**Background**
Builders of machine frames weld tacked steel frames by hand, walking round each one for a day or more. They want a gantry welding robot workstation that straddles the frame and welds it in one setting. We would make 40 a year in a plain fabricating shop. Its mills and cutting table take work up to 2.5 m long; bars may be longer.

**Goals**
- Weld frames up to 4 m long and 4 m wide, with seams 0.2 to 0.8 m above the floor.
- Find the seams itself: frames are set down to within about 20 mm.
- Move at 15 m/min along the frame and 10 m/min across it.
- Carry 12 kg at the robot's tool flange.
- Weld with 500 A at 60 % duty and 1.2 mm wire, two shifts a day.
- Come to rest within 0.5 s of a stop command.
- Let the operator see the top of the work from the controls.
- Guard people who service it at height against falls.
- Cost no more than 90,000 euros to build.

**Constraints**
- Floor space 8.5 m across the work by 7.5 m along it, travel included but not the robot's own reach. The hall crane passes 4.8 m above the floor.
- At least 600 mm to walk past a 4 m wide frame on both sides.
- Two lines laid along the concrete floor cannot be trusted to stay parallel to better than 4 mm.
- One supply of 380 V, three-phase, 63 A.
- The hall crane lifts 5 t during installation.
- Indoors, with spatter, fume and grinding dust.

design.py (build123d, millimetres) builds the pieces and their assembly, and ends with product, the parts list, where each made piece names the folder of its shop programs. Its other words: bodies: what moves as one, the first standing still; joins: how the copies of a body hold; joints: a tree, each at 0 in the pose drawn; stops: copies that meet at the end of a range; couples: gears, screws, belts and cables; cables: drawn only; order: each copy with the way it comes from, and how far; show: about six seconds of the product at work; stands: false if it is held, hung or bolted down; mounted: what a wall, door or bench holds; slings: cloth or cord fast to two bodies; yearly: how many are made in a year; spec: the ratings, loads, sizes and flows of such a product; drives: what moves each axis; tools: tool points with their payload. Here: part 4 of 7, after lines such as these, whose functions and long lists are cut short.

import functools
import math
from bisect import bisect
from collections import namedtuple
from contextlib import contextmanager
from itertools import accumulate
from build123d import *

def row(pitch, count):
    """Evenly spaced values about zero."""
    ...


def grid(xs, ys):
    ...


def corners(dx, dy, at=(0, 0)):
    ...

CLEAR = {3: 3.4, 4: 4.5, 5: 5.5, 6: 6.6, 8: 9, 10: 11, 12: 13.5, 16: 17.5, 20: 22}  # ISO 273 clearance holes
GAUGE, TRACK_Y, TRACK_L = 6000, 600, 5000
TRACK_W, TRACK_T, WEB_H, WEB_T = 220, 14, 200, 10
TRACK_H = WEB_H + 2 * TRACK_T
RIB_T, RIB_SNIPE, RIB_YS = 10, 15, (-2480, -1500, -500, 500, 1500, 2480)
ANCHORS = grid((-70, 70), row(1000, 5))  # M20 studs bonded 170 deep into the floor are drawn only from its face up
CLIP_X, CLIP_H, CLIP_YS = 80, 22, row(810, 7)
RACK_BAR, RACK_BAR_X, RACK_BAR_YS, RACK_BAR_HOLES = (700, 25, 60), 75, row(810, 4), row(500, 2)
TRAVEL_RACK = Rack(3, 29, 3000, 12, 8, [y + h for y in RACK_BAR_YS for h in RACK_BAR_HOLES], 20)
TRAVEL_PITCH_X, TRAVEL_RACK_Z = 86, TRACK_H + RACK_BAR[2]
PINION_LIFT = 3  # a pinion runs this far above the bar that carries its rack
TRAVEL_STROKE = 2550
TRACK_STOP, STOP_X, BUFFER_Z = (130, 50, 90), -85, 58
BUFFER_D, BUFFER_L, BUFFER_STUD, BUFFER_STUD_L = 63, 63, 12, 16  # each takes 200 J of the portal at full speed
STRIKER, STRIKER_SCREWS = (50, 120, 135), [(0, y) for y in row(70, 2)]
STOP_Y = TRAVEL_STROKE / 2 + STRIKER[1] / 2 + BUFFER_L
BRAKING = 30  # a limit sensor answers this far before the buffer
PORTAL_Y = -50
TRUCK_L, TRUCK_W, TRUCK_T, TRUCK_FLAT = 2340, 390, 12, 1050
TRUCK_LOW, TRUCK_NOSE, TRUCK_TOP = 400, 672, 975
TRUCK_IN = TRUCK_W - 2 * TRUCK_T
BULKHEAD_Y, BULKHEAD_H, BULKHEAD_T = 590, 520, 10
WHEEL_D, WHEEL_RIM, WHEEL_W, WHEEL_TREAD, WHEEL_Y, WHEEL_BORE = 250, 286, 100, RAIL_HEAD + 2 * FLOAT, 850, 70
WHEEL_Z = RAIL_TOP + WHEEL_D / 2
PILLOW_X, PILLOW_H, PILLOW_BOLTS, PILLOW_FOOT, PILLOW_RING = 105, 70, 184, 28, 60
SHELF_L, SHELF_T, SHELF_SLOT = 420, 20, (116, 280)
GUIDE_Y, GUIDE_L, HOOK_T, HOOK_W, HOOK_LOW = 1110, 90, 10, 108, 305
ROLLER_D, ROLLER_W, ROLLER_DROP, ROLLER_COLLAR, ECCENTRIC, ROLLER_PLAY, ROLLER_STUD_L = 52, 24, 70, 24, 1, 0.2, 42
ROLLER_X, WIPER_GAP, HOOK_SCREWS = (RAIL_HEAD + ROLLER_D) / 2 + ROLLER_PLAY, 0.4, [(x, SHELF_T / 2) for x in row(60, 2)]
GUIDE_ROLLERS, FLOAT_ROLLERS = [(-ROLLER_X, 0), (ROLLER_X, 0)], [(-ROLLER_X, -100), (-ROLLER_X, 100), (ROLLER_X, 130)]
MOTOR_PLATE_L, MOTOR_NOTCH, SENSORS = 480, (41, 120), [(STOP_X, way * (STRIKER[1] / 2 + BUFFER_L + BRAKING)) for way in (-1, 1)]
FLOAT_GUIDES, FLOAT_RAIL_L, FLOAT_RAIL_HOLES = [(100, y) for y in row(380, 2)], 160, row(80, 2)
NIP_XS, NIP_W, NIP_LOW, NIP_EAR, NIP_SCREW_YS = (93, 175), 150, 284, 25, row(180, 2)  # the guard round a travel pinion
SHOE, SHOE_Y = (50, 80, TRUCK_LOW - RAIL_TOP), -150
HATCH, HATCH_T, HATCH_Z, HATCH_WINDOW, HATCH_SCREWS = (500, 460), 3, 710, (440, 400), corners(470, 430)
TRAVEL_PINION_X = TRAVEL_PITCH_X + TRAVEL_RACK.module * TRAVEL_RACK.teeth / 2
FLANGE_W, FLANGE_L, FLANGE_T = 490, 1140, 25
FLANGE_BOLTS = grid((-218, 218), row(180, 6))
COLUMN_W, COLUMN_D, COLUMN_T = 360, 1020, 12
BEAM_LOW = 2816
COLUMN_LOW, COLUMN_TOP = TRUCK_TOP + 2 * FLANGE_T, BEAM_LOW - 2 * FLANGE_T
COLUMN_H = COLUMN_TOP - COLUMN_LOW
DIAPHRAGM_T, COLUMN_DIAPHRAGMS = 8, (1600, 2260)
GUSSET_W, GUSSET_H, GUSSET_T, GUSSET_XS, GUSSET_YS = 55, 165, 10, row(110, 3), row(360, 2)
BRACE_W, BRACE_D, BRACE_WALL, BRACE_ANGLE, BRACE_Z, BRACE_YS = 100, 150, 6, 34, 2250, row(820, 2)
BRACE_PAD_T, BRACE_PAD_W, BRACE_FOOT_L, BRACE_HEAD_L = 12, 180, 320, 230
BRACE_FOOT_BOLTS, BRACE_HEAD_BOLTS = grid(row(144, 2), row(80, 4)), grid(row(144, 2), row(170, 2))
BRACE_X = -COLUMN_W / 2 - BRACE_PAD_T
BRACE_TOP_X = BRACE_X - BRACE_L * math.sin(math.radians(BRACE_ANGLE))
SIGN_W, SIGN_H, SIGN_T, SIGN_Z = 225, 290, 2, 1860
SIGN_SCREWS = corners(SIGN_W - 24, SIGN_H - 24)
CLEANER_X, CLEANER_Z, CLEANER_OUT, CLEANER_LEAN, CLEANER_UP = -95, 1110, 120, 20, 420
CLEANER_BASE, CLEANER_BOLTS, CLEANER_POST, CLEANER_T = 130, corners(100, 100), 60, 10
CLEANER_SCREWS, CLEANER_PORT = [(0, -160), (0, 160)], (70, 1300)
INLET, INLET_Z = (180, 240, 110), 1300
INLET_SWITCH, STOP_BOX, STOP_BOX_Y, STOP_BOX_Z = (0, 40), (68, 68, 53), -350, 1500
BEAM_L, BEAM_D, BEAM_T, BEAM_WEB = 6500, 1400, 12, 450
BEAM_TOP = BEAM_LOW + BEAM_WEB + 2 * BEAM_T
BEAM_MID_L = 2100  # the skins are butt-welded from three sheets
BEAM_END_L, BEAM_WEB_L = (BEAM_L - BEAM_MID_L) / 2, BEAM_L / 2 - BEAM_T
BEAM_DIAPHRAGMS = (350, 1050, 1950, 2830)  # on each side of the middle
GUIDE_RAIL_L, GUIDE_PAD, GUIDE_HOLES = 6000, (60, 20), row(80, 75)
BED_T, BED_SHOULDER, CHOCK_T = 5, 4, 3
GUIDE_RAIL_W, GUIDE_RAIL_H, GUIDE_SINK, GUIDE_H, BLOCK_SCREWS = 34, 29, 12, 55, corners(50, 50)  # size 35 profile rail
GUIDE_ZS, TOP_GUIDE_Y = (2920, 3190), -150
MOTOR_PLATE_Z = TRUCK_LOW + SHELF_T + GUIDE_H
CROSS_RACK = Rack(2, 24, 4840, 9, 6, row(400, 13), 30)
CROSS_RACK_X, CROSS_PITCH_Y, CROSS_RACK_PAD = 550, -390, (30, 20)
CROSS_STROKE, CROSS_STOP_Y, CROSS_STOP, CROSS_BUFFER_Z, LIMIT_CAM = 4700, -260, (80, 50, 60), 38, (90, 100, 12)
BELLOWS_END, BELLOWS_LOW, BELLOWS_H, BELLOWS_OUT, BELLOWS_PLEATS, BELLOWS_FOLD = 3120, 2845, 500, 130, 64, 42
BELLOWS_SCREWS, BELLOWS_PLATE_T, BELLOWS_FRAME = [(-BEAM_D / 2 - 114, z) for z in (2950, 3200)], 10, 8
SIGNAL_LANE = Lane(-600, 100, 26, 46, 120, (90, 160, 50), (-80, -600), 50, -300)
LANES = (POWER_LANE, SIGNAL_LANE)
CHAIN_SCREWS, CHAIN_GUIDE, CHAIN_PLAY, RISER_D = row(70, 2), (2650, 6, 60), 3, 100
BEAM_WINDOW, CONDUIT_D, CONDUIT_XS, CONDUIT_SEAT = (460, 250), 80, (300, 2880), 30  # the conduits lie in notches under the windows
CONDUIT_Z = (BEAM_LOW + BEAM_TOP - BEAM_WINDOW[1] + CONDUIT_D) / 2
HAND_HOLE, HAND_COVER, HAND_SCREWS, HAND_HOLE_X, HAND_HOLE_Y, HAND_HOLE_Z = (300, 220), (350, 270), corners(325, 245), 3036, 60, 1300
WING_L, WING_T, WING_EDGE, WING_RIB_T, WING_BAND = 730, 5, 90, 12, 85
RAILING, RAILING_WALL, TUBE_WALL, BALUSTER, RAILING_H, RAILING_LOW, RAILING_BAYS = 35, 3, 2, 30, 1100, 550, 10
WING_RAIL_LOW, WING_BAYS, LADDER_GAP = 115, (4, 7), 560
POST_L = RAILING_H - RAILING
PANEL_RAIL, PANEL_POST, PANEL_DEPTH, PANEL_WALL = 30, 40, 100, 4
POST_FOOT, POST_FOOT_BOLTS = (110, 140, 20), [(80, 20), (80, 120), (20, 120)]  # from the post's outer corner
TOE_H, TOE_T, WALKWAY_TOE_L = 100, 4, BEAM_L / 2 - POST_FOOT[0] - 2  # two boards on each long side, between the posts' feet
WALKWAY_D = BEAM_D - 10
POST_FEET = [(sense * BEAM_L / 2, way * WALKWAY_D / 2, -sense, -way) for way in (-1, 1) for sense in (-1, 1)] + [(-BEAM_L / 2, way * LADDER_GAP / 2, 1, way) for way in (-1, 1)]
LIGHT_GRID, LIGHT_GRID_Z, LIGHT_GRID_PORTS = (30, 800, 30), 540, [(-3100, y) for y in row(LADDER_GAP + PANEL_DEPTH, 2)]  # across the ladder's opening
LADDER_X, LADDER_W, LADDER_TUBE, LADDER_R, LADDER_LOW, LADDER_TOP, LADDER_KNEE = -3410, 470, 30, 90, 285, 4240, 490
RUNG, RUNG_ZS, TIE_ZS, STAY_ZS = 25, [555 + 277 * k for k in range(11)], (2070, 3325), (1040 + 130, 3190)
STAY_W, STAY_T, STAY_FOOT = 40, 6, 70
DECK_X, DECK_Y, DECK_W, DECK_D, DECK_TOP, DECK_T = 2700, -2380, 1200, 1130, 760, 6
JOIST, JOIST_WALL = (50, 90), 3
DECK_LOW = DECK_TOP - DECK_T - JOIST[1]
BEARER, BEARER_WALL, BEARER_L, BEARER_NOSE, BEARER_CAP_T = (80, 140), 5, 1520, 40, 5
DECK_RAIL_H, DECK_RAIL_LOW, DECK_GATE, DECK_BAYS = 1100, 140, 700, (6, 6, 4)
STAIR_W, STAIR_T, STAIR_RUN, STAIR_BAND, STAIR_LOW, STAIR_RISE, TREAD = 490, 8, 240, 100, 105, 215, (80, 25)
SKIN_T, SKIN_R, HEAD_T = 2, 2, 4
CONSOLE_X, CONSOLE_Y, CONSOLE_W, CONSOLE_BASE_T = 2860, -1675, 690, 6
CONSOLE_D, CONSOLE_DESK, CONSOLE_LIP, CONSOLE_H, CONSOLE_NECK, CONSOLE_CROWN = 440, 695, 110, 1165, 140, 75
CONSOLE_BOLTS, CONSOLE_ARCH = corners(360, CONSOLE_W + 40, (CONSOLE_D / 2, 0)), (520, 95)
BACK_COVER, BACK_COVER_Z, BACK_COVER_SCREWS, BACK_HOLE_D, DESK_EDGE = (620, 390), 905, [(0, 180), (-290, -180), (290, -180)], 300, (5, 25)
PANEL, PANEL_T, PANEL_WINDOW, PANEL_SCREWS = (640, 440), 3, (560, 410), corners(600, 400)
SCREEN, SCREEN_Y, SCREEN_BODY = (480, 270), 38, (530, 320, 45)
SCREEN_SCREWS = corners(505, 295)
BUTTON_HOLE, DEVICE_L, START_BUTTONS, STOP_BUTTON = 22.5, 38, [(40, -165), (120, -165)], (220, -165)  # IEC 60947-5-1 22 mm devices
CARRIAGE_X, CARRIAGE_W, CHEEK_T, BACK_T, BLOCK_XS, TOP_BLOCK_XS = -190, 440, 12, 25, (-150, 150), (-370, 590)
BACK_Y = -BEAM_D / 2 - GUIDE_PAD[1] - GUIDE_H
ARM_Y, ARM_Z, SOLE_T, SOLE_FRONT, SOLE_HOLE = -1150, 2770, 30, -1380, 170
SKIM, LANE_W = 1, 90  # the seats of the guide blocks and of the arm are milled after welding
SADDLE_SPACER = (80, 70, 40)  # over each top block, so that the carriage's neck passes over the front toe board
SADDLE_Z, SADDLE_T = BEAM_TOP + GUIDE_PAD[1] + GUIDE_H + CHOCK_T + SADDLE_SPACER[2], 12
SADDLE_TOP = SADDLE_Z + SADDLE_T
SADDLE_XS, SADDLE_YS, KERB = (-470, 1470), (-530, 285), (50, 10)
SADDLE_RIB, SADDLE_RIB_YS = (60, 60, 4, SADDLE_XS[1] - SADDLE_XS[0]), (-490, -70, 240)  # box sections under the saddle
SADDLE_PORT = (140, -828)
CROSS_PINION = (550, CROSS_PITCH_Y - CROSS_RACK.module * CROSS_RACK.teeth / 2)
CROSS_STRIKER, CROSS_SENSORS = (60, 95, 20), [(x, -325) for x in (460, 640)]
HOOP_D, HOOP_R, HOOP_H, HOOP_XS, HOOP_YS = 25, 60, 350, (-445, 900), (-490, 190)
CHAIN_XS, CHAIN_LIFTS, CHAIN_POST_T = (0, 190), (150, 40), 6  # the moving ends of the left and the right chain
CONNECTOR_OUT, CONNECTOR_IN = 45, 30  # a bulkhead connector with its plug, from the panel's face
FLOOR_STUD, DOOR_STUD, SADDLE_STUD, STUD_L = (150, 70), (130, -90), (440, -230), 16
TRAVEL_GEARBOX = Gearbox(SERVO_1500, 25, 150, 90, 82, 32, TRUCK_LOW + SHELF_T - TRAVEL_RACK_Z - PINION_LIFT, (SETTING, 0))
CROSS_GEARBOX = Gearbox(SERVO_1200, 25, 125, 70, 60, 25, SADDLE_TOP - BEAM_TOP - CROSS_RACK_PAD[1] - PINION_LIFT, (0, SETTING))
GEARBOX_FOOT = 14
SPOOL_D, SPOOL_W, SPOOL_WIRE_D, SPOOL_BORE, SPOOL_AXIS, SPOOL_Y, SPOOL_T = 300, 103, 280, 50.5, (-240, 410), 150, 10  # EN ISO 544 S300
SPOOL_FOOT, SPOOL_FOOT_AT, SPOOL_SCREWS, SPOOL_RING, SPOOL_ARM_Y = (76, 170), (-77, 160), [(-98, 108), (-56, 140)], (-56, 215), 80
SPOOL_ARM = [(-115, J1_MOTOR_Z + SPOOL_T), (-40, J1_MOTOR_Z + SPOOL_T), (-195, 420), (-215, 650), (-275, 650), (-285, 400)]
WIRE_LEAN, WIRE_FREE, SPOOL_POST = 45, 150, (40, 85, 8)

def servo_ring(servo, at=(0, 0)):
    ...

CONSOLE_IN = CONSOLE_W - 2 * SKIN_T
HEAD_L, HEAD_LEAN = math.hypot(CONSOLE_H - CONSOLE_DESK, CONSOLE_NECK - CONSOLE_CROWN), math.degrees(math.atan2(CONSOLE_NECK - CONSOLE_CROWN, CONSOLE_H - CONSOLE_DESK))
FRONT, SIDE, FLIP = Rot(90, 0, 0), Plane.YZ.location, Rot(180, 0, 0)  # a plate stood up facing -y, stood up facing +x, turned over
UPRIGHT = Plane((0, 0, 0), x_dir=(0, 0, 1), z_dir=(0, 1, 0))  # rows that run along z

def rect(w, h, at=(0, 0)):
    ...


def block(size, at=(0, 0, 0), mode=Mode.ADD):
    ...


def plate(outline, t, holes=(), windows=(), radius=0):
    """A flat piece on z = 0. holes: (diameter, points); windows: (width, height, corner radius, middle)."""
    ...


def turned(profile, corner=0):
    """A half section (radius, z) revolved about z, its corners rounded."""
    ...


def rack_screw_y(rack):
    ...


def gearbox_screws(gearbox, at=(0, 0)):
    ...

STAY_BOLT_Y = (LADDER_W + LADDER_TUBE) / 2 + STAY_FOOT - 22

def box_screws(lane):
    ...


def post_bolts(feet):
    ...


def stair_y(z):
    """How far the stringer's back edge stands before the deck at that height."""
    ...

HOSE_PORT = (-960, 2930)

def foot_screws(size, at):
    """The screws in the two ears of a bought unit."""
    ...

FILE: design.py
def make_spool_arm():
    return plate(SPOOL_ARM, SPOOL_T, [(CLEAR[20], [SPOOL_AXIS])])


def make_spool_post():
    """The conduit's coupling screws into it on the z axis."""
    w, length, t = SPOOL_POST
    return plate(rect(w, length, (0, SPOOL_ARM_Y + SPOOL_T - SPOOL_Y + length / 2)), t, [(16, [(0, 0)])])


def make_conduit_coupling():
    return turned([(1.5, -SPOOL_POST[2]), (8, -SPOOL_POST[2]), (8, 0), (12, 0), (12, 30), (8, 40), (1.5, 40)])


HUB_BACK, HUB_END = SPOOL_ARM_Y + SPOOL_T - SPOOL_Y, SPOOL_W / 2 + 16  # from the spool's middle


def make_spool_axle():
    stud = HUB_BACK - SPOOL_T - 20
    return turned([(0, stud), (10, stud), (10, HUB_BACK), (25, HUB_BACK), (25, HUB_BACK + 3), (10, HUB_BACK + 3), (10, HUB_END), (18, HUB_END), (18, HUB_END + 8), (0, HUB_END + 8)])


def make_spool_hub():
    """Turns on the axle against a friction brake, which keeps the spool from running on."""
    return turned([(10.1, HUB_BACK + 3), (50, HUB_BACK + 3), (50, -SPOOL_W / 2), (25, -SPOOL_W / 2), (25, HUB_END), (10.1, HUB_END)])


def make_wire_spool():
    half = [(SPOOL_BORE / 2, SPOOL_W / 2), (SPOOL_D / 2, SPOOL_W / 2), (SPOOL_D / 2, SPOOL_W / 2 - 6), (SPOOL_WIRE_D / 2, SPOOL_W / 2 - 6)]
    return turned(half + [(r, -z) for r, z in half[::-1]])


# ---- The work, and standard parts
WORK, WORK_AT, WORK_TURN = (1930, 3300, 430), (-550, -1580), 5
WORK_PLATE, WORK_PLATE_T = [(-930, -1620), (1880, -1690), (1400, 2000), (-1420, 2000)], 12


def make_workpiece():
    """A customer's box weldment with inspection windows."""
    w, d, h = WORK
    with BuildPart() as work:
        block(WORK, (w / 2, d / 2, 0))
        block((w - 24, d - 24, h - 12), (w / 2, d / 2, 0), Mode.SUBTRACT)
        for x in (420, w - 480):  # webs, which stand a little proud
            block((16, d + 40, h + 8), (x, d / 2, 0))
        for x, z in ((285, 190), (940, 240), (w - 260, 190)):
            add(Pos(x, 13, z) * FRONT * plate(rect(245, 245), 14, radius=20), mode=Mode.SUBTRACT)
        for y in (950, 2500):
            add(Pos(-1, y, 170) * SIDE * plate(rect(700, 240), 14, radius=20), mode=Mode.SUBTRACT)
        for x in (65, w - 65):
            block((80, 26, 70), (x, 0, 30), Mode.SUBTRACT)
            add(Pos(x - 8, 0, 330) * SIDE * plate([(2, -50), (2, 50), (-70, 30), (-70, -20)], 16, [(30, [(-35, 3)])]))
    return work.part


def make_floor_plate():
    return plate(WORK_PLATE, WORK_PLATE_T)


def screw_shank(d, length):
    tip = min(0.6, 0.12 * d)
    return [(0, -length), (d / 2 - tip, -length), (d / 2, tip - length), (d / 2, 0)]


def hexagon_socket(flats, top, depth):
    with BuildSketch(Plane.XY.offset(top)) as key:
        RegularPolygon(flats / 2, 6, major_radius=False)
    extrude(key.sketch, amount=-depth, mode=Mode.SUBTRACT)


def make_cap_screw(d, length):
    head, key = {3: (5.5, 2.5), 4: (7, 3), 5: (8.5, 4), 6: (10, 5), 8: (13, 6), 10: (16, 8), 12: (18, 10), 16: (24, 14)}[d]
    with BuildPart() as screw:
        add(turned([*screw_shank(d, length), (head / 2, 0), (head / 2, 0.9 * d), (head / 2 - 0.1 * d, d), (0, d)]))
        hexagon_socket(key, d, 0.55 * d)
    return screw.part


def make_hex_bolt(d, length):
    flats, height = {8: (13, 5.3), 10: (16, 6.4), 12: (18, 7.5), 20: (30, 12.5)}[d]
    with BuildPart() as bolt:
        with BuildSketch():
            RegularPolygon(flats / 2, 6, major_radius=False)
        extrude(amount=height)
        add(turned([*screw_shank(d, length), (0, 0)]))
    return bolt.part


def make_anchor_stud():
    return turned([(0, 0), (10, 0), (10, 38), (8, 40), (0, 40)])


def make_nut(d):
    flats, height = {8: (13, 6.8), 20: (30, 18)}[d]
    with BuildPart() as nut:
        with BuildSketch():
            RegularPolygon(flats / 2, 6, major_radius=False)
            Circle(d / 2, mode=Mode.SUBTRACT)
        extrude(amount=height)
    return nut.part


def make_dowel(d, length):
    return turned([(0, 0), (d / 2 - 0.08 * d, 0), (d / 2, 0.13 * d), (d / 2, length - 0.13 * d), (d / 2 - 0.08 * d, length), (0, length)])


# ---- Where each copy sits, what carries it and when it goes in
PLACES, BODIES, JOINS, ORDER = {}, {"ground": []}, [], []
benches = [ORDER]
X, Y, Z = Vector(1, 0, 0), Vector(0, 1, 0), Vector(0, 0, 1)


def out(place, way=Z):
    """A direction of that place, in the product's frame."""
    return (place * Pos(way)).position - place.position


def place(body, piece, places):
    """Enters copies of a piece and gives their names."""
    names = []
    for spot in places if isinstance(places, list) else [places]:
        PLACES.setdefault(piece, []).append(spot)
        names.append(f"{piece}-{len(PLACES[piece])}")
    BODIES.setdefault(body, []).extend(names)
    return names


def bring(names, way, travel):
    benches[-1].append({"put": names, "from": [round(v, 6) for v in way.normalized()], "travel": travel})
    return names


def join(kind, these, those):
    JOINS.extend([a, b, kind] for a in these for b in those)


def put(body, piece, places, way=Z, travel=300, weld=(), press=()):
    names = bring(place(body, piece, places), way, travel)
    join("weld", names, weld)
    join("press", names, press)
    return names


def pour(body, piece, spot, onto):
    """Resin, which is cast where it lies."""
    names = place(body, piece, spot)
    benches[-1].append({"put": names, "in_place": "poured"})
    join("glue", names, onto)


def screws(body, kind, d, length, face, points, *via):
    """Screws whose heads bear on the plane "face"; via: the way from above their holes to the outside."""
    names = put(body, f"{kind} M{d}x{length}", [face * Pos(x, y) for x, y in points], out(face), length + 2)
    if via:
        benches[-1][-1] = {"put": names, "path": [list(out(face) * (length + 6)), *map(list, via)]}
    return names


def screws_from_both_sides(body, kind, d, length, face, points, reach):
    """Each half of the screws comes in from its own side of the face's x axis."""
    return [name for way in (-1, 1) for name in screws(body, kind, d, length, face, [p for p in points if way * (p[1] + 0.1) > 0], out(face, Y) * way * reach)]


@contextmanager
def group(name, way, travel, *via):
    """What is built aside and then goes in as one; via: its way on from there to the outside."""
    benches.append([])
    yield
    ORDER.append({"group": name, "steps": benches.pop()})
    bring([f"@{name}"], way, travel)
    if via:
        benches[-1][-1] = {"put": [f"@{name}"], "path": [list(way * travel), *map(list, via)]}


CAP, HEX = "Cap screw", "Hexagon bolt"
JOINTS, COUPLES, DRIVES, STOPS, MOUNTED = [], [], [], [], []


def hinge(name, on, at, moves=None, limits=None, **more):
    JOINTS.append({"name": name, "type": "hinge", "on": on, "moves": moves or name, "at": list(at.position), "axis": list(out(at)), **({"range": limits} if limits else {}), **more})


def mesh(rack, line, along):
    """The pinion's place on a rack whose pitch line is the x axis of "line"."""
    r = rack.module * rack.teeth / 2
    return line * Pos(along, r, PINION_LIFT) * Rot(0, 0, 180 / rack.teeth - 90 - math.degrees(along / r))


def servo(name, size, body, rotor, at, spin=None):
    """A motor comes down on its flange and is screwed there."""
    case, shaft = place(body, f"Servo {name}", at), place(rotor, f"Servo shaft {name}", spin or at)
    bring(case + shaft, out(at), size.out + 10)
    screws(body, CAP, size.screw, {8: 25, 5: 16 if size.length > 120 else 12, 4: 12}[size.screw], at * Pos(0, 0, size.flange), servo_ring(size))
    hinge(rotor, body, at)
    return case, shaft


def rack_drive(name, axis, body, rack, gearbox, kind, motor, foot, pinion_at, rack_copy, turns, force, speed):
    """Pinion, planetary gearbox and servo of a linear axis; turns is the pinion's sense."""
    wheel, rotor, top = f"{name} pinion", f"{name} rotor", foot * Pos(0, 0, gearbox.height)
    with group(f"{name} drive", Z, gearbox.drop + 30):
        case, shaft, hub = place(body, f"{kind} gearbox", foot), place(wheel, f"{kind} gearbox shaft", pinion_at * Pos(0, 0, gearbox.drop)), place(rotor, f"{kind} gearbox input", top)
        bring(case + shaft + hub, Z, 50)
        pinion = put(wheel, f"{kind} pinion", pinion_at, -Z, 60, press=shaft)
        stator, spindle = servo(motor, gearbox.servo, body, rotor, top * Rot(0, 0, 90), top)
        join("press", hub, spindle)  # keyed, and gripped by the hub's own screw, as at J1, J2, J3 and J6
    screws(body, CAP, 10, 25, foot * Pos(0, 0, GEARBOX_FOOT), gearbox_screws(gearbox))
    hinge(wheel, body, pinion_at)
    COUPLES.append({"follows": wheel, "drive": axis, "ratio": turns * math.degrees(2 / (rack.module * rack.teeth)), "between": pinion + rack_copy})
    COUPLES.append({"follows": rotor, "drive": wheel, "ratio": gearbox.ratio, "between": hub + shaft, "unit": True})
    DRIVES.append({"joint": axis, "by": stator + spindle, "rated": force, "peak": 3 * force, "speed": speed, "brake": True})


def buffers(body, stops, height):
    return [copy for face in stops for copy in put(body, "Buffer", face * Pos(0, 0, height) * Rot(0, -90, 0), -out(face, X), BUFFER_STUD_L + 5)]


def lay_track(track):
    studs = put("ground", "Anchor stud", [track * Pos(x, y) for x, y in ANCHORS])
    foot = put("ground", "Track foot", track)
    put("ground", "Nut M20", [track * Pos(x, y, TRACK_T) for x, y in ANCHORS], Z, 40)
    MOUNTED.extend(studs + foot)
    web = put("ground", "Track web", track * Pos(-WEB_T / 2, 0, TRACK_H / 2) * SIDE, weld=foot)
    ribs = put("ground", "Track rib", [track * Rot(0, 0, turn) * Pos(0, y + RIB_T / 2, TRACK_H / 2) * FRONT for turn in (0, 180) for y in RIB_YS], weld=foot + web)
    top = put("ground", "Track top", track * Pos(0, 0, TRACK_H - TRACK_T), weld=web + ribs)
    put("ground", "Rack bar", [track * Pos(RACK_BAR_X, y, TRACK_H) * Rot(0, 0, -90) for y in RACK_BAR_YS], weld=top)
    stops = [track * Pos(STOP_X, sense * STOP_Y, TRACK_H) * Rot(0, 0, 90 * sense) for sense in (round(out(track, Y).dot(way)) for way in (-Y, Y))]
    put("ground", "Track stop", stops, weld=top)
    rail = put("ground", "Crane rail", track * Pos(0, TRACK_L / 2, TRACK_H) * FRONT)
    join("clamp", put("ground", "Rail clip", [track * Rot(0, 0, turn) * Pos(CLIP_X, y, TRACK_H) for turn in (0, 180) for y in CLIP_YS], Z, 150), rail)
    screws("ground", HEX, 12, 35, track * Pos(0, 0, TRACK_H + CLIP_H), grid((-CLIP_X, CLIP_X), CLIP_YS))
    line = track * Pos(TRAVEL_PITCH_X, 0, TRAVEL_RACK_Z) * Rot(0, 0, -90)
    rack = put("ground", "Travel rack", line, Z, 100)
    screw_rack("ground", TRAVEL_RACK, line, 35)
    return rail, rack, line, buffers("ground", stops, BUFFER_Z)


def screw_rack(body, rack, line, length):
    return screws(body, CAP, rack.screw, length, line * Pos(0, 0, rack.size - rack.screw - 1), [(x, rack_screw_y(rack)) for x in rack.holes])


def balusters(piece, rails, start, end, bays, z):
    """Upright tubes that part the way from start to end into even bays."""
    put("portal", piece, [Pos(Vector(start) + (Vector(end) - Vector(start)) * k / bays + Z * z) for k in range(1, bays)], weld=rails)


def fence(rail, baluster, posts, start, end, bays, low, top):
    """Two rails between two posts, and the balusters between the rails; low and top are the rails' undersides."""
    along = (Vector(end) - Vector(start)).normalized()
    at = Plane(Vector(start) + along * RAILING / 2, x_dir=Z.cross(along), z_dir=along).location
    lower = put("portal", rail, Pos(0, 0, low + RAILING / 2) * at, Z, 1100, weld=posts)
    balusters(baluster, lower, start, end, bays, low + RAILING)
    count = len(PLACES[baluster])
    put("portal", rail, Pos(0, 0, top + RAILING / 2) * at, Z, 100, weld=posts + [f"{baluster}-{count - k}" for k in range(bays - 1)])


def toe_board(piece, start, end, low, under):
    """Stands between two posts, flush with their outer faces; the deck lies on the right of the way from start to end."""
    along = (Vector(end) - Vector(start)).normalized()
    outward = Z.cross(along)
    middle = (Vector(start) + Vector(end)) / 2 + outward * (RAILING / 2) + Z * (low + TOE_H / 2)
    put("portal", piece, Plane(middle, x_dir=along, z_dir=-outward).location, weld=under)


def weld_deck(sides):
    """The operator's deck on two bearers at the right truck's front, with its railing and stair."""
    y0, y1, x0, x1 = DECK_Y, DECK_Y + DECK_D, DECK_X, DECK_X + DECK_W
    reach = BEARER_L + BEARER[1] / 2 * math.tan(math.radians(BEARER_NOSE))
    bearers = []
    for way, wall in zip((-1, 1), sides):
        at = Pos((GAUGE + way * (TRUCK_W + BEARER[0])) / 2, y0 + reach, DECK_LOW - BEARER[1] / 2) * FRONT
        bearers += put("portal", "Deck bearer", at, way * X, weld=[wall])
        put("portal", "Bearer cap", at * Pos(0, 0, BEARER_L) * Rot(BEARER_NOSE, 0, 0), -Y, 50, weld=bearers[-1:])
    mid, ys = DECK_LOW + JOIST[1] / 2, [y0 + DECK_D / 2 + y for y in row((DECK_D - JOIST[0]) / 2, 3)]
    joists = put("portal", "Deck joist", [Pos(x0, y, mid) * SIDE for y in ys], weld=bearers)
    for k in (1, 2):
        put("portal", "Deck edge", [Pos(x, ys[k] - JOIST[0] / 2, mid) * FRONT for x in (x0 + JOIST[0] / 2, x1 - JOIST[0] / 2)], weld=joists[k - 1:k + 1])
    floor = put("portal", "Deck plate", Pos(x0, y0, DECK_TOP - DECK_T), weld=joists[::2])
    h = RAILING / 2
    spots = [(x0 + DECK_GATE - h, y0 + h), (x0 + h, y0 + h), (x0 + h, y1 - h), (x1 - h, y1 - h), (x1 - h, y0 + h)]
    posts = put("portal", "Deck post", [Pos(*spot, DECK_TOP) for spot in spots], weld=floor)
    for k, (rail, bays) in enumerate((("front", DECK_BAYS[2]), ("side", DECK_BAYS[0]), ("back", DECK_BAYS[1]), ("side", DECK_BAYS[0]))):
        toe_board(f"Deck {rail} toe board", *spots[k:k + 2], DECK_TOP, floor)
        fence(f"Deck {rail} rail", "Deck baluster", posts[k:k + 2], *spots[k:k + 2], bays, DECK_TOP + DECK_RAIL_LOW, DECK_TOP + DECK_RAIL_H - RAILING)
    stringers = put("portal", "Stair stringer", [Pos(x, y0, 0) * SIDE for x in (x1 - STAIR_W, x1 - STAIR_T)], -Y, weld=joists[:1])
    left, heights = x1 - STAIR_W + STAIR_T, [STAIR_LOW + TREAD[1] / 2 + STAIR_RISE * k for k in range(3)]
    put("portal", "Stair tread", [Pos(left, y0 + stair_y(z) - STAIR_BAND / 2, z) * SIDE for z in heights], -Y, weld=stringers)
    put("portal", "Stair head", Pos(left, y0 - STAIR_BAND / 2, mid) * SIDE, -Y, weld=stringers)


def side_rollers(name, body, plate, points, *via):
    """Eccentric rollers under a plate; via: the way from above their nuts to the outside."""
    tyres = []
    for k, (x, y) in enumerate(points):
        at, roller = plate * Pos(x, y), f"{name}{k + 1}"
        tyres += place(roller, "Side roller", at)
        bring(place(body, "Side roller stud", at) + tyres[-1:], -Z, ROLLER_STUD_L + 5)
        benches[-1].append({"put": place(body, "Nut M20", at * Pos(0, 0, SHELF_T)), "path": [list(way) for way in (Z * 30, *via)]})
        hinge(roller, body, at)
    return tyres


def hang_float(name, truck, rail):
    """The travel drive's plate slides across the truck, as far as the truck may lie off its rail; against the rail it has only its rollers' play."""
    body, under = f"{name} float", truck * Pos(0, 0, TRUCK_LOW)
    for x, y in FLOAT_GUIDES:
        seat = truck * Pos(x, y, MOTOR_PLATE_Z) * FLIP
        put("portal", "Float rail", seat, -Z, 100)
        screws("portal", CAP, 8, 30, seat * Pos(0, 0, GUIDE_RAIL_H - GUIDE_SINK), [(u, 0) for u in FLOAT_RAIL_HOLES])
        benches[-1].append({"put": place(body, "Float block", seat), "path": [list(out(truck, -X) * FLOAT_RAIL_L), [0, 0, -100]]})
    with group(f"{name} float plate", -Z, 200):
        put(body, "Float plate", under)
        tyres = side_rollers(f"{name} float roller ", body, under, FLOAT_ROLLERS)
        put(body, "Travel limit sensor", [under * Pos(x, y, SHELF_T) for x, y in SENSORS], Z, 110)
    screws(body, CAP, 8, 30, under * FLIP, [(x + u, y + v) for x, y in FLOAT_GUIDES for u, v in BLOCK_SCREWS])
    with group(f"{name} pinion guard", -Z, 50):
        guard = put(body, "Pinion guard", truck * Pos(sum(NIP_XS) / 2, 0, 0) * SIDE)
        put(body, "Pinion guard face", truck * Pos(NIP_XS[1], 0, 0) * SIDE, out(truck, X), 30, weld=guard)
    screws(body, CAP, 6, 12, under * Pos(sum(NIP_XS) / 2, 0, -SKIN_T) * FLIP, [(0, y) for y in NIP_SCREW_YS])
    JOINTS.append({"name": body, "type": "slide", "on": "portal", "moves": body, "at": list((under * Pos(*FLOAT_GUIDES[0])).position), "axis": list(out(truck, X)), "range": [-ROLLER_PLAY, ROLLER_PLAY]})
    STOPS.extend({"joint": body, "at": at, "between": [tyre] + rail} for at, tyre in ((-ROLLER_PLAY, tyres[-1]), (ROLLER_PLAY, tyres[0])))

def build_truck(name, truck, rail):
    """A welded box that is open underneath, on two wheels."""
    inward, shelf_z = -out(truck, X), WHEEL_Z + PILLOW_H
    ends = [truck, truck * Rot(0, 0, 180)]
    wall = put("portal", "Truck inner side", truck * Pos(-TRUCK_W / 2, 0, 0) * SIDE)
    inner = []
    for piece, places in (("Truck hood", [end * SIDE for end in ends]), ("Truck bulkhead", [end * Pos(0, BULKHEAD_Y, TRUCK_LOW + BULKHEAD_H / 2) * FRONT for end in ends]), ("Wheel shelf", [end * Pos(0, WHEEL_Y, shelf_z) for end in ends]),
                          ("Guide plate", [end * Pos(0, GUIDE_Y, TRUCK_LOW) for end in ends]), ("Motor plate", truck * Pos(0, 0, MOTOR_PLATE_Z))):
        inner += put("portal", piece, places, -inward, 400, weld=wall)
    sides = wall + put("portal", "Truck outer side", truck * Pos(TRUCK_IN / 2, 0, 0) * SIDE, -inward, weld=inner)
    put("portal", "Truck flange", truck * Pos(0, 0, TRUCK_TOP), weld=sides)
    put("portal", "Striker spacer", truck * Pos(STOP_X, 0, TRUCK_LOW), -Z, 100, weld=inner[-1:])
    if name == "right":
        weld_deck(sides)
    hang_float(name, truck, rail)
    if name == "right":
        put("right float", "Earth shoe", truck * SHOE_AT, -Z, 50)
        screws("right float", CAP, 6, 12, truck * SHOE_AT * Pos(0, 0, 3), foot_screws(SHOE, (0, 0)))
        for end, where in zip(ends, ("a", "b")):
            side_rollers(f"{name} side roller {where}", "portal", end * Pos(0, GUIDE_Y, TRUCK_LOW), GUIDE_ROLLERS, out(end, -Y) * GUIDE_L, Z * -100)
    for end in ends:
        hook = end * Pos(0, GUIDE_Y - GUIDE_L / 2, 0) * FRONT
        put("portal", "Rail hook" if name == "right" else "Wide rail hook", hook, -Z, 60)
        screws("portal", HEX, 10, 25, hook * Pos(0, TRUCK_LOW, HOOK_T), HOOK_SCREWS, Z * -100)
    for end, where in zip(ends, ("a", "b")):
        axis, body = end * Pos(0, WHEEL_Y, WHEEL_Z) * SIDE, f"{name} wheel {where}"
        with group(body, -Z, 300):
            axle = put(body, "Axle", axis)
            wheel = put(body, "Wheel", axis, out(axis), 200, press=axle)
            for z in row(2 * PILLOW_X, 2):
                race = place(body, "Pillow block ring", axis * Pos(0, 0, z))
                bring(place("portal", "Pillow block", axis * Pos(0, 0, z)) + race, out(axis) * z, 80)
                join("press", race, axle)
        screws("portal", CAP, 16, 45, end * Pos(0, WHEEL_Y, shelf_z - PILLOW_FOOT) * FLIP, corners(2 * PILLOW_X, PILLOW_BOLTS))
        hinge(body, "portal", axis)
        COUPLES.append({"follows": body, "drive": "travel", "between": wheel + rail, "friction": True})


def weld_column(name, column):
    low = put("portal", "Column flange", column * Pos(0, 0, COLUMN_LOW - FLANGE_T))
    inner = put("portal", "Column inner wall" if name == "left" else "Column port wall", column * Pos(-COLUMN_W / 2, 0, COLUMN_LOW) * SIDE, weld=low)
    middle, outward = Pos(column.position.X, PORTAL_Y, COLUMN_LOW), out(column, X)
    front = put("portal", "Column cleaner face" if name == "left" else "Column face", middle * Pos(0, COLUMN_T - COLUMN_D / 2, 0) * FRONT, -Y, weld=low + inner)
    back = put("portal", "Column back", middle * Pos(0, COLUMN_D / 2, 0) * FRONT, Y, weld=low + inner)
    put("portal", "Column diaphragm", [column * Pos(0, 0, z) for z in COLUMN_DIAPHRAGMS], outward, 400, weld=inner + front + back)
    outer = put("portal", "Column ladder wall" if name == "left" else "Column outer wall", column * Pos(COLUMN_W / 2 - COLUMN_T, 0, COLUMN_LOW) * SIDE, outward, weld=low + front + back)
    top = put("portal", "Column flange", column * Pos(0, 0, COLUMN_TOP), weld=inner + outer + front + back)
    for wall, way, half, spots in ((front, -Y, COLUMN_D, GUSSET_XS), (back, Y, COLUMN_D, GUSSET_XS), (inner, -outward, COLUMN_W, GUSSET_YS), (outer, outward, COLUMN_W, GUSSET_YS)):
        face = Plane(middle.position + Z * COLUMN_H + way * half / 2, x_dir=way, z_dir=way.cross(Z)).location
        put("portal", "Gusset", [face * Pos(0, 0, s - GUSSET_T / 2) for s in spots], way, 80, weld=wall + top)
    if name == "right":
        put("portal", "Blanking plug", column * Pos(-COLUMN_W / 2, 0, INLET_Z) * SIDE * FLIP, -outward, 20, press=inner)
    return front


FACES, SHOE_AT = {}, Pos(0, SHOE_Y, TRUCK_LOW) * Rot(0, 0, 90) * FLIP
TRUCKS = {name: Pos(way * GAUGE / 2, PORTAL_Y, 0) * Rot(0, 0, 90 - 90 * way) for name, way in (("left", -1), ("right", 1))}
for name, truck in TRUCKS.items():
    track = Pos(0, TRACK_Y - PORTAL_Y, 0) * truck
    rail, rack, line, ends = lay_track(track)
    with group(f"{name} truck", Y, TRACK_L + 600):
        build_truck(name, truck, rail)
    striker = put("portal", "Truck striker", truck * Pos(STOP_X, 0, TRUCK_LOW), -out(truck, X))  # shuts the truck in between the stops
    screws("portal", CAP, 16, 120, truck * Pos(STOP_X, 0, MOTOR_PLATE_Z + SHELF_T), STRIKER_SCREWS)
    TRAVEL_RANGE = [TRACK_Y - PORTAL_Y + v for v in row(TRAVEL_STROKE, 2)]
    STOPS += [{"joint": "travel", "at": at, "between": striker + [buffer]} for at, buffer in zip(TRAVEL_RANGE, ends)]
    pinion_at = mesh(TRAVEL_RACK, line, (truck.position - track.position).dot(out(line, X)))
    rack_drive(name, "travel", f"{name} float", TRAVEL_RACK, TRAVEL_GEARBOX, "Travel", "1.5 kW", truck * Pos(TRAVEL_PINION_X, 0, TRUCK_LOW + SHELF_T), pinion_at, rack, round(out(truck, X).X), 3750, 333)
    hatch = truck * Pos(TRUCK_W / 2, 0, HATCH_Z) * SIDE
    put("portal", "Truck hatch", hatch, out(hatch), 30)
    screws("portal", CAP, 6, 12, hatch * Pos(0, 0, HATCH_T), HATCH_SCREWS)
    with group(f"{name} column", Z, 300):
        FACES[name] = weld_column(name, truck)
    screws("portal", HEX, 20, 70, truck * Pos(0, 0, COLUMN_LOW), FLANGE_BOLTS)
    put("portal", "Nut M20", [truck * Pos(x, y, TRUCK_TOP) * FLIP for x, y in FLANGE_BOLTS], -Z, 25)


def weld_wing_railing(wing):
    h, x1, y1, top, tip = RAILING / 2, BEAM_L / 2, (WALKWAY_D - RAILING) / 2, BEAM_TOP + POST_L, BEAM_L / 2 + WING_L - 10
    tips = []
    for way in (-1, 1):
        y = way * y1
        spots = [(x1 + h + 2, y), (tip - h + 2, y)]
        posts = put("portal", "Wing post", [Pos(*spot, BEAM_TOP) for spot in spots], weld=wing)
        toe_board("Wing toe board", *spots[::way], BEAM_TOP, wing)
        lower = put("portal", "Wing low rail", Pos(x1 + RAILING + 2, y, BEAM_TOP + WING_RAIL_LOW + h) * SIDE, way * Y, weld=posts)
        balusters("Wing baluster", lower, *spots, WING_BAYS[0], BEAM_TOP + WING_RAIL_LOW + RAILING)
        tips += [posts[1], *put("portal", "Wing top rail", Pos(x1 + 2, y, top + h) * SIDE, weld=posts + BODIES["portal"][1 - WING_BAYS[0]:])]
    toe_board("Wing end toe board", (tip - h + 2, y1), (tip - h + 2, -y1), BEAM_TOP, wing)
    end = Pos(tip - h + 2, y1 - h, h) * FRONT
    lower = put("portal", "Wing end rail", Pos(0, 0, BEAM_TOP + WING_RAIL_LOW) * end, X, weld=tips[::2])
    balusters("Wing baluster", lower, (tip - h + 2, -y1), (tip - h + 2, y1), WING_BAYS[1], BEAM_TOP + WING_RAIL_LOW + RAILING)
    put("portal", "Wing end rail", Pos(0, 0, top) * end, weld=tips[1::2] + BODIES["portal"][1 - WING_BAYS[1]:])


def bolt_panel(name, way):
    """One long side of the walkway with its part of the ladder's end: welded and painted on the floor, and bolted on after the carriage."""
    feet = [foot for foot in POST_FEET if foot[1] * way > 0]
    y, low, top = way * (WALKWAY_D - PANEL_DEPTH) / 2, BEAM_TOP + RAILING_LOW + PANEL_RAIL / 2, BEAM_TOP + RAILING_H - PANEL_RAIL / 2
    stands = [Pos(x + u * PANEL_POST / 2, y0 + v * PANEL_DEPTH / 2, BEAM_TOP + POST_FOOT[2]) for x, y0, u, v in feet]
    with group(f"{name} railing", Z, 1100):
        posts, lows, tops = [], [], []
        for sense, stand in zip((-1, 1), stands):  # the halves are butt-welded right through
            half = Pos(0, y, 0) * Rot(0, 0, 90 - 90 * sense)
            lows += put("portal", "Walkway low rail", half * Pos(0, 0, low) * SIDE, weld=lows)
            posts += put("portal", "Walkway post", stand, sense * X, weld=lows[-1:])
            bars = put("portal", "Walkway baluster", [half * Pos(RAILING / 2 + k * (BEAM_L / 2 - RAILING) / RAILING_BAYS, 0, low + PANEL_RAIL / 2) for k in range(RAILING_BAYS)], weld=lows[-1:])
            tops += put("portal", "Walkway top rail", half * Pos(0, 0, top) * SIDE, weld=posts[-1:] + bars + tops)
        start = Pos((PANEL_POST - BEAM_L) / 2, y - way * PANEL_DEPTH / 2, 0) * Rot(90 * way, 0, 0)
        posts += put("portal", "Gate post", stands[2], -X, weld=put("portal", "Gate low rail", Pos(0, 0, low) * start, -X, weld=posts[:1]))
        put("portal", "Gate top rail", Pos(0, 0, top) * start, weld=posts[2:] + tops[:1])
        plates = []
        for (x, y0, u, v), post in zip(feet, posts):
            plates += put("portal", "Post foot", Plane((x, y0, BEAM_TOP + POST_FOOT[2] * (u * v < 0)), x_dir=u * X, z_dir=u * v * Z).location, -Z, 50, weld=[post])
        for (x, y0, u, v), under in zip(feet[:2], plates):
            put("portal", "Toe board end", Pos(x + u * (PANEL_POST + POST_FOOT[0]) / 2, y0 + TOE_T * (v > 0), BEAM_TOP + (POST_FOOT[2] + TOE_H) / 2) * FRONT, -v * Y, 50, weld=[under])
        put("portal", "Gate toe board", Pos(-BEAM_L / 2, way * (WALKWAY_D + LADDER_GAP) / 4, BEAM_TOP) * SIDE, -X, 50, weld=plates[::2])
    for foot in feet:
        screws("portal", HEX, 12, 30, Pos(0, 0, BEAM_TOP + POST_FOOT[2]), post_bolts([foot]), Vector(foot[2:]) * POST_FOOT[0])
    face = stands[2] * Pos(PANEL_POST / 2, 0, LIGHT_GRID_Z) * SIDE
    put("portal", "Light grid", face, X, 30)
    screws("portal", CAP, 4, 8, face * Pos(0, 0, 3), foot_screws(LIGHT_GRID, (0, 0)))


GUIDES = [Pos(0, -BEAM_D / 2, z) * FRONT for z in GUIDE_ZS] + [Pos(0, TOP_GUIDE_Y, BEAM_TOP)]
RACK_PAD_AT = Pos(CROSS_RACK_X, CROSS_PITCH_Y - rack_screw_y(CROSS_RACK), BEAM_TOP)
CROSS_STOPS = [Pos(0, CROSS_STOP_Y, BEAM_TOP) * Rot(0, 0, turn) * Pos(CROSS_STROKE / 2 + CROSS_STRIKER[2] / 2 + BUFFER_L, 0, 0) for turn in (180, 0)]
with group("beam", Z, 300):
    x, mid = (BEAM_MID_L + BEAM_END_L) / 2, (BEAM_LOW + BEAM_TOP) / 2
    floor = put("portal", "Beam floor", Pos(0, 0, BEAM_LOW))
    floors = put("portal", "Beam end floor", [Pos(-x, 0, BEAM_LOW + BEAM_T) * Rot(0, 180, 0), Pos(x, 0, BEAM_LOW)], weld=floor)
    halves = []  # the front and the back web of each half
    for way, under in zip((-1, 1), floors):
        halves.append(put("portal", "Beam web", [Pos(way * BEAM_WEB_L / 2, y, mid) * FRONT for y in (BEAM_T - BEAM_D / 2, BEAM_D / 2)], weld=floor + [under]))
        diaphragms = put("portal", "Beam diaphragm", [Pos(way * at - DIAPHRAGM_T / 2, 0, mid) * SIDE for at in BEAM_DIAPHRAGMS], Z, 500, weld=halves[-1])
        put("portal", "Beam conduit", [Pos(way * CONDUIT_XS[0], lane.conduit, CONDUIT_Z) * Rot(0, 90 * way, 0) for lane in LANES], way * X, BEAM_L / 2, weld=diaphragms)
    JOINS.extend([a, b, "weld"] for a, b in zip(*halves))
    webs = halves[0] + halves[1]
    ends = put("portal", "Beam ladder end", Pos(-BEAM_L / 2, 0, mid) * SIDE, -X, weld=halves[0] + floors[:1]) + put("portal", "Beam end", Pos(BEAM_L / 2 - BEAM_T, 0, mid) * SIDE, X, weld=halves[1] + floors[1:])
    deck = put("portal", "Beam deck", Pos(0, 0, BEAM_TOP - BEAM_T), weld=webs)
    decks = [copy for piece, end, half in zip(("Beam ladder deck", "Beam end deck"), ends, halves) for copy in put("portal", piece, Pos(0, 0, BEAM_TOP - BEAM_T), weld=half + deck + [end])]
    for truck, under in zip(TRUCKS.values(), floors):
        put("portal", "Beam pad", truck * Pos(0, 0, BEAM_LOW - FLANGE_T), -Z, weld=[under])
    guide_pads = put("portal", "Guide pad", GUIDES[:2], -Y, weld=webs[::2]) + put("portal", "Guide pad", GUIDES[2], weld=deck + decks)
    rack_pad = put("portal", "Rack pad", RACK_PAD_AT, weld=deck + decks)
    for way, face, (x, y), under in zip((-1, 1), CROSS_STOPS, CROSS_SENSORS, decks):
        put("portal", "Cross stop", face, weld=[under])
        put("portal", "Limit cam", Pos(x + way * ((CROSS_STROKE + LIMIT_CAM[0]) / 2 - BRAKING), y + LIMIT_CAM[2] / 2, BEAM_TOP) * FRONT, weld=[under])
    for at, half in zip((-BELLOWS_END - BELLOWS_PLATE_T, BELLOWS_END), halves):
        put("portal", "Bellows plate", Pos(at, 0, 0) * SIDE, -Y, weld=half[:1])
    ys = row((BEAM_D - WING_RIB_T) / 2, 3)
    brackets = put("portal", "Wing bracket", [Pos(BEAM_L / 2, y + WING_RIB_T / 2, BEAM_TOP - WING_T) * FRONT for y in ys], X, weld=ends[1:])
    for k in (0, 1):
        put("portal", "Wing edge", Pos(BEAM_L / 2 + WING_L - WING_RIB_T, (ys[k] + ys[k + 1]) / 2, BEAM_TOP - WING_T - WING_EDGE / 2) * SIDE, X, weld=brackets[k:k + 2])
    wing = put("portal", "Wing deck", Pos((BEAM_L + WING_L) / 2, 0, BEAM_TOP - WING_T), weld=brackets + decks[1:])
    weld_wing_railing(wing)
    for way, lane, under in zip((-1, 1), LANES, decks):
        put("portal", "Chain guide", [Pos(lane.fixed + way * CHAIN_GUIDE[0] / 2, lane.y + y, BEAM_TOP) for y in row(lane.w + 2 * CHAIN_PLAY + CHAIN_GUIDE[1], 2)], weld=deck + [under])
    for way, under in zip((-1, 1), decks):
        put("portal", "Walkway toe board", [Pos(way * WALKWAY_TOE_L / 2, y, BEAM_TOP + TOE_H / 2) * FRONT for y in (TOE_T - WALKWAY_D / 2, WALKWAY_D / 2)], weld=deck + [under])
    for way, under in zip((-1, 1), floors):
        put("portal", "Riser bush", [Pos(way * GAUGE / 2, lane.conduit, BEAM_LOW) * FLIP for lane in LANES], -Z, 50, press=[under])
    put("portal", "Small cable bush", [Pos(x, y, BEAM_TOP) for x, y in LIGHT_GRID_PORTS], Z, 20, press=decks[:1])
for name, truck in TRUCKS.items():
    screws("portal", HEX, 20, 45, truck * Pos(0, 0, COLUMN_TOP) * FLIP, FLANGE_BOLTS)
    for k, y in enumerate(BRACE_YS):
        lean = Vector(-math.sin(math.radians(BRACE_ANGLE)), 0, math.cos(math.radians(BRACE_ANGLE)))
        foot, head = truck * Pos(BRACE_X, y, BRACE_Z) * SIDE, truck * Pos(BRACE_TOP_X, y, BEAM_LOW - BRACE_PAD_T) * Rot(0, 0, 90)
        with group(f"{name} brace {k + 1}", out(truck, -X - Z), 200):
            brace = put("portal", "Brace", truck * Plane((BRACE_X, y, BRACE_Z), x_dir=Y, z_dir=lean).location)
            put("portal", "Brace foot", foot, out(foot), 50, weld=brace)
            put("portal", "Brace head", head, Z, 50, weld=brace)
        screws("portal", HEX, 12, 25, foot * FLIP, BRACE_FOOT_BOLTS, Z * -400)
        screws("portal", HEX, 12, 25, head * FLIP, BRACE_HEAD_BOLTS, out(truck, -X) * 400)

STAYS = [(piece, Pos(-wall, 0, z)) for piece, wall, z in zip(("Ladder low stay", "Ladder high stay"), ((GAUGE + COLUMN_W) / 2, BEAM_L / 2), STAY_ZS)]
with group("ladder", -X, 300):
    stile = put("portal", "Ladder stile", Pos(LADDER_X, -LADDER_W / 2, 0) * FRONT)
    rungs = put("portal", "Ladder rung", [Pos(LADDER_X, (LADDER_W - LADDER_TUBE) / 2, z) * FRONT for z in RUNG_ZS], Y, weld=stile)
    for way, stile in zip((-1, 1), stile + put("portal", "Ladder stile", Pos(LADDER_X, LADDER_W / 2, 0) * FRONT, Y, weld=rungs)):
        hand_rail = put("portal", "Ladder hand rail", Pos(LADDER_X - 2 * LADDER_R, way * LADDER_W / 2, TIE_ZS[1]) * FRONT * Rot(0, 0, 180), way * Y, 50, weld=[stile])
        put("portal", "Ladder tie", [Pos(LADDER_X - 2 * LADDER_R + LADDER_TUBE / 2, way * LADDER_W / 2, z) * SIDE for z in TIE_ZS], way * Y, 50, weld=[stile] + hand_rail)
        for piece, wall in STAYS:
            put("portal", piece, wall * Rot(90 - 90 * way, 0, 0) * Pos(0, (LADDER_W + LADDER_TUBE) / 2, 0), way * Y, 50, weld=[stile])
for _, wall in STAYS:
    screws("portal", HEX, 10, 20, wall * Pos(-STAY_T, 0, 0) * Rot(0, -90, 0), [(0, y) for y in row(2 * STAY_BOLT_Y, 2)])

LEFT_FACE = Pos(-GAUGE / 2, PORTAL_Y - COLUMN_D / 2, 0) * FRONT
put("portal", "Notice plate", LEFT_FACE * Pos(0, SIGN_Z), -Y, 30)
screws("portal", CAP, 4, 8, LEFT_FACE * Pos(0, SIGN_Z, SIGN_T), SIGN_SCREWS)
put("portal", "Small cable bush", LEFT_FACE * Pos(*CLEANER_PORT), -Y, 20, press=FACES["left"])
CLEANER_FOOT = LEFT_FACE * Pos(CLEANER_X, CLEANER_Z)
CLEANER_ARM = CLEANER_FOOT * Pos(0, 0, CLEANER_T + CLEANER_OUT) * Rot(0, 0, -CLEANER_LEAN)
with group("cleaner stand", -Y, 50):
    post = put("portal", "Cleaner post", CLEANER_ARM * Pos(0, 0, -CLEANER_OUT))
    put("portal", "Cleaner base", CLEANER_FOOT, Y, 30, weld=post)
    put("portal", "Cleaner arm", CLEANER_ARM, -Y, 30, weld=post)
screws("portal", HEX, 10, 20, CLEANER_FOOT * Pos(0, 0, CLEANER_T), CLEANER_BOLTS)
CLEANER = CLEANER_ARM * Pos(0, CLEANER_UP, CLEANER_T)
put("portal", "Torch cleaner", CLEANER, -Y, 50)
screws("portal", CAP, 8, 16, CLEANER * Pos(0, 0, 6), CLEANER_SCREWS)
INLET_AT = TRUCKS["right"] * Pos(COLUMN_W / 2, 0, INLET_Z) * SIDE
put("portal", "Mains inlet", INLET_AT, X, 30)
screws("portal", CAP, 6, 12, INLET_AT * Pos(0, 0, 3), foot_screws(INLET, (0, 0)))
put("portal", "Main switch", INLET_AT * Pos(*INLET_SWITCH, INLET[2]), X, 45)
STOP_BOXES = [truck * Pos(COLUMN_W / 2, STOP_BOX_Y, STOP_BOX_Z) * SIDE for truck in TRUCKS.values()]
for face in STOP_BOXES:
    put("portal", "Stop box", face, out(face), 30)
    screws("portal", CAP, 4, 8, face * Pos(0, 0, 3), foot_screws(STOP_BOX, (0, 0)))
    put("portal", "Stop button", face * Pos(0, 0, STOP_BOX[2]), out(face), 45)
for piece, lane in zip(("Power terminal box", "Signal terminal box"), LANES):
    put("portal", piece, Pos(*lane.box_at, BEAM_TOP) * Rot(0, 0, 90), Z, 30)
    screws("portal", CAP, 6, 12, Pos(0, 0, BEAM_TOP + 3), box_screws(lane))
for face in [Pos(x, HAND_HOLE_Y, BEAM_TOP) for x in row(HAND_HOLE_X, 3)] + [Pos(x, PORTAL_Y + COLUMN_D / 2, HAND_HOLE_Z) * UPRIGHT.location for x in row(GAUGE, 2)]:
    put("portal", "Hand hole cover", face, out(face), 30)
    screws("portal", CAP, 6, 12, face * Pos(0, 0, HATCH_T), HAND_SCREWS)


def panel_devices(body, panel, t, devices):
    for piece, points in devices:
        put(body, piece, [panel * Pos(x, y, t) for x, y in points], out(panel), 45)
    put(body, "Device collar", [panel * Pos(x, y) for _, points in devices for x, y in points], -out(panel), 45)


def connectors(body, panel, t, points):
    """The panel's outer face is z = 0."""
    put(body, "Bulkhead connector", [panel * Pos(x, y) for x, y in points], out(panel), CONNECTOR_IN + 5)
    put(body, "Connector nut", [panel * Pos(x, y, -t) for x, y in points], -out(panel), CONNECTOR_IN + 5)


CONSOLE = Pos(CONSOLE_X, CONSOLE_Y, DECK_TOP)
HEAD = CONSOLE * Pos((CONSOLE_NECK + CONSOLE_CROWN) / 2, 0, (CONSOLE_DESK + CONSOLE_H) / 2) * Rot(0, -HEAD_LEAN, 0) * SIDE
BACK_COVER_AT = CONSOLE * Pos(0, 0, BACK_COVER_Z) * Rot(0, 0, 180) * SIDE
with group("console", Z, 1100):
    base = put("portal", "Console base", CONSOLE)
    wall = put("portal", "Console side", CONSOLE * Pos(0, CONSOLE_W / 2, 0) * FRONT, weld=base)
    back = put("portal", "Console back", CONSOLE * FRONT, -Y, 700, weld=wall)
    put("portal", "Clinch nut", [BACK_COVER_AT * Pos(x, y, -SKIN_T) * FLIP for x, y in BACK_COVER_SCREWS], X, 10, press=back)
    skins = back + [copy for piece, at in (("Console knee", CONSOLE * FRONT), ("Console desk", CONSOLE * FRONT), ("Console head", HEAD * Pos(0, 0, -HEAD_T))) for copy in put("portal", piece, at, -Y, 700, weld=wall)]
    sides = put("portal", "Console side", CONSOLE * Pos(0, -CONSOLE_IN / 2, 0) * FRONT, -Y, weld=base + skins) + wall
    for way, under in zip((-1, 1), sides):
        put("portal", "Desk edge", CONSOLE * Pos(CONSOLE_D / 2, way * CONSOLE_W / 2, CONSOLE_DESK - DESK_EDGE[1] / 2) * Rot(-90 * way, 0, 0), way * Y, 20, weld=[under])
    put("portal", "Console arch", CONSOLE * Pos(CONSOLE_CROWN / 2, 0, CONSOLE_H) * SIDE, weld=back)
    put("portal", "Console cover", BACK_COVER_AT, -X, 20)
    screws("portal", CAP, 5, 12, BACK_COVER_AT * Pos(0, 0, SKIN_T), BACK_COVER_SCREWS)
screws("portal", CAP, 6, 12, CONSOLE * Pos(0, 0, CONSOLE_BASE_T), CONSOLE_BOLTS)
put("portal", "Cable bush", CONSOLE * Pos(140, 200, CONSOLE_BASE_T), Z, 20, press=base)
with group("operator panel", out(HEAD), 60):
    put("portal", "Operator panel", HEAD)
    put("portal", "Screen", HEAD * Pos(0, SCREEN_Y), -out(HEAD), 20)
    screws("portal", CAP, 4, 8, HEAD * Pos(0, SCREEN_Y, PANEL_T), SCREEN_SCREWS)
    panel_devices("portal", HEAD, PANEL_T, [("Start button", START_BUTTONS), ("Stop button", [STOP_BUTTON])])
screws("portal", CAP, 4, 8, HEAD * Pos(0, 0, PANEL_T), PANEL_SCREWS)

# The cross axis
CARRIAGE, SADDLE = Pos(CARRIAGE_X, 0, 0), Pos(CARRIAGE_X, 0, SADDLE_TOP)
for guide, pad, xs in zip(GUIDES, guide_pads, (BLOCK_XS, BLOCK_XS, TOP_BLOCK_XS)):
    seat = guide * Pos(0, 0, GUIDE_PAD[1])
    pour("portal", "Guide bed", seat * Pos(0, 0, -BED_T), [pad])
    put("portal", "Guide rail", seat, out(seat), 100)
    screws("portal", CAP, 8, 35, seat * Pos(0, 0, GUIDE_RAIL_H - GUIDE_SINK), [(x, 0) for x in GUIDE_HOLES])
    for x in xs:  # each block is run on from the rail's end
        ORDER.append({"put": place("carriage", "Guide block", CARRIAGE * seat * Pos(x, 0)), "path": [[(GUIDE_RAIL_L / 2 + BELLOWS_END) / 2 - CARRIAGE_X - x, 0, 0], list(out(seat) * 200)]})
CROSS_LINE = Pos(CROSS_RACK_X, CROSS_PITCH_Y, BEAM_TOP + CROSS_RACK_PAD[1]) * Rot(0, 0, 180)
pour("portal", "Rack bed", RACK_PAD_AT * Pos(0, 0, CROSS_RACK_PAD[1] - BED_T), rack_pad)
cross_rack = put("portal", "Cross rack", CROSS_LINE, Z, 60)
screw_rack("portal", CROSS_RACK, CROSS_LINE, 35)
cross_buffers = buffers("portal", CROSS_STOPS, CROSS_BUFFER_Z)
with group("carriage", Z, 700):
    sole = put("carriage", "Carriage sole", CARRIAGE * Pos(0, 0, ARM_Z))
    back = put("carriage", "Carriage back", CARRIAGE * Pos(0, BACK_Y + SKIM, 0) * FRONT, weld=sole)
    cheeks = put("carriage", "Carriage left cheek", CARRIAGE * Pos(-CARRIAGE_W / 2, 0, 0) * SIDE, -X, weld=sole + back) + put("carriage", "Carriage right cheek", CARRIAGE * Pos(CARRIAGE_W / 2 - CHEEK_T, 0, 0) * SIDE, X, weld=sole + back)
    saddle = put("carriage", "Saddle", CARRIAGE * Pos(0, 0, SADDLE_Z), weld=back + cheeks)
    kerb = put("carriage", "Saddle kerb", SADDLE * Pos(sum(SADDLE_XS) / 2, SADDLE_YS[1], KERB[0] / 2) * FRONT, weld=saddle)
    put("carriage", "Saddle rib", [CARRIAGE * Pos(SADDLE_XS[0], y, SADDLE_Z - SADDLE_RIB[1] / 2) * SIDE for y in SADDLE_RIB_YS], -Z, weld=saddle)
    spacers = put("carriage", "Saddle spacer", [CARRIAGE * Pos(x, TOP_GUIDE_Y, SADDLE_Z - SADDLE_SPACER[2]) for x in TOP_BLOCK_XS], -Z, weld=saddle)
    striker = put("carriage", "Saddle striker", CARRIAGE * Pos(-CROSS_STRIKER[2] / 2, CROSS_STOP_Y, SADDLE_Z - CROSS_STRIKER[1] / 2) * SIDE, -Z, weld=saddle)
    put("carriage", "Saddle hoop", [SADDLE * Pos(x, 0, 0) * SIDE for x in HOOP_XS], weld=saddle)
    put("carriage", "Chain post", SADDLE * Pos(CHAIN_XS[1], SIGNAL_LANE.y, 0) * FRONT, weld=saddle)
    put("carriage", "Chain bracket", SADDLE * Pos(CHAIN_XS[0], 0, 0) * SIDE, Y, weld=saddle + kerb)
    put("carriage", "Earth stud", SADDLE * Pos(*SADDLE_STUD), Z, 20, weld=saddle)
    put("carriage", "Cable bush", [SADDLE * Pos(way * SADDLE_PORT[0], SADDLE_PORT[1]) for way in (-1, 1)], Z, 20, press=saddle)
    put("carriage", "Cable bush", CARRIAGE * Pos(CHEEK_T - CARRIAGE_W / 2, *HOSE_PORT) * SIDE, X, 20, press=cheeks[:1])
screws("carriage", CAP, 8, 35, CARRIAGE * Pos(0, BACK_Y + SKIM - BACK_T, 0) * FRONT, [(x + u, z + v) for x, z in grid(BLOCK_XS, GUIDE_ZS) for u, v in BLOCK_SCREWS])
for x, spacer in zip(TOP_BLOCK_XS, spacers):
    pour("carriage", "Block chock", CARRIAGE * Pos(x, TOP_GUIDE_Y, SADDLE_Z - SADDLE_SPACER[2] - CHOCK_T), [spacer])
screws("carriage", CAP, 8, 65, SADDLE, [(x + u, TOP_GUIDE_Y + v) for x in TOP_BLOCK_XS for u, v in BLOCK_SCREWS])
bolt_panel("front", -1)
bolt_panel("rear", 1)
CROSS_RANGE = [v - CARRIAGE_X for v in row(CROSS_STROKE, 2)]
STOPS += [{"joint": "cross", "at": at, "between": striker + [buffer]} for at, buffer in zip(CROSS_RANGE, cross_buffers)]
CROSS_FOOT = SADDLE * Pos(*CROSS_PINION)
rack_drive("cross", "cross", "carriage", CROSS_RACK, CROSS_GEARBOX, "Cross", "1.2 kW", CROSS_FOOT, mesh(CROSS_RACK, CROSS_LINE, CROSS_RACK_X - CROSS_FOOT.position.X), cross_rack, 1, 2950, 200)
put("carriage", "Cross limit sensor", [SADDLE * Pos(*at) for at in CROSS_SENSORS], Z, 40)

BELLOWS_LENGTHS = [BELLOWS_END - CARRIAGE_W / 2 - 2 * BELLOWS_FRAME + way * CARRIAGE_X for way in (1, -1)]
for piece, way, start, span in zip(("Left bellows", "Right bellows"), (-1, 1), (-BELLOWS_END, CARRIAGE_X + CARRIAGE_W / 2), BELLOWS_LENGTHS):
    pleats = place("portal", piece, Pos(start + BELLOWS_FRAME, 0, 0))
    frames = [copy for holder, x in zip(("carriage", "portal")[::way], (start, start + BELLOWS_FRAME + span)) for copy in place(holder, "Bellows frame", Pos(x, 0, 0) * SIDE)]
    bring(pleats + frames, -Y, 200)
    join("glue", pleats, frames)  # bonded by its maker
    for holder, length, x, head in (("portal", 16, way * (BELLOWS_END + BELLOWS_PLATE_T), way), ("carriage", 20, CARRIAGE_X + way * (CARRIAGE_W / 2 - CHEEK_T), -way)):
        screws(holder, CAP, 6, length, Pos(x, 0, 0) * Rot(0, 0, 90 - 90 * head) * SIDE, [(head * y, z) for y, z in BELLOWS_SCREWS])
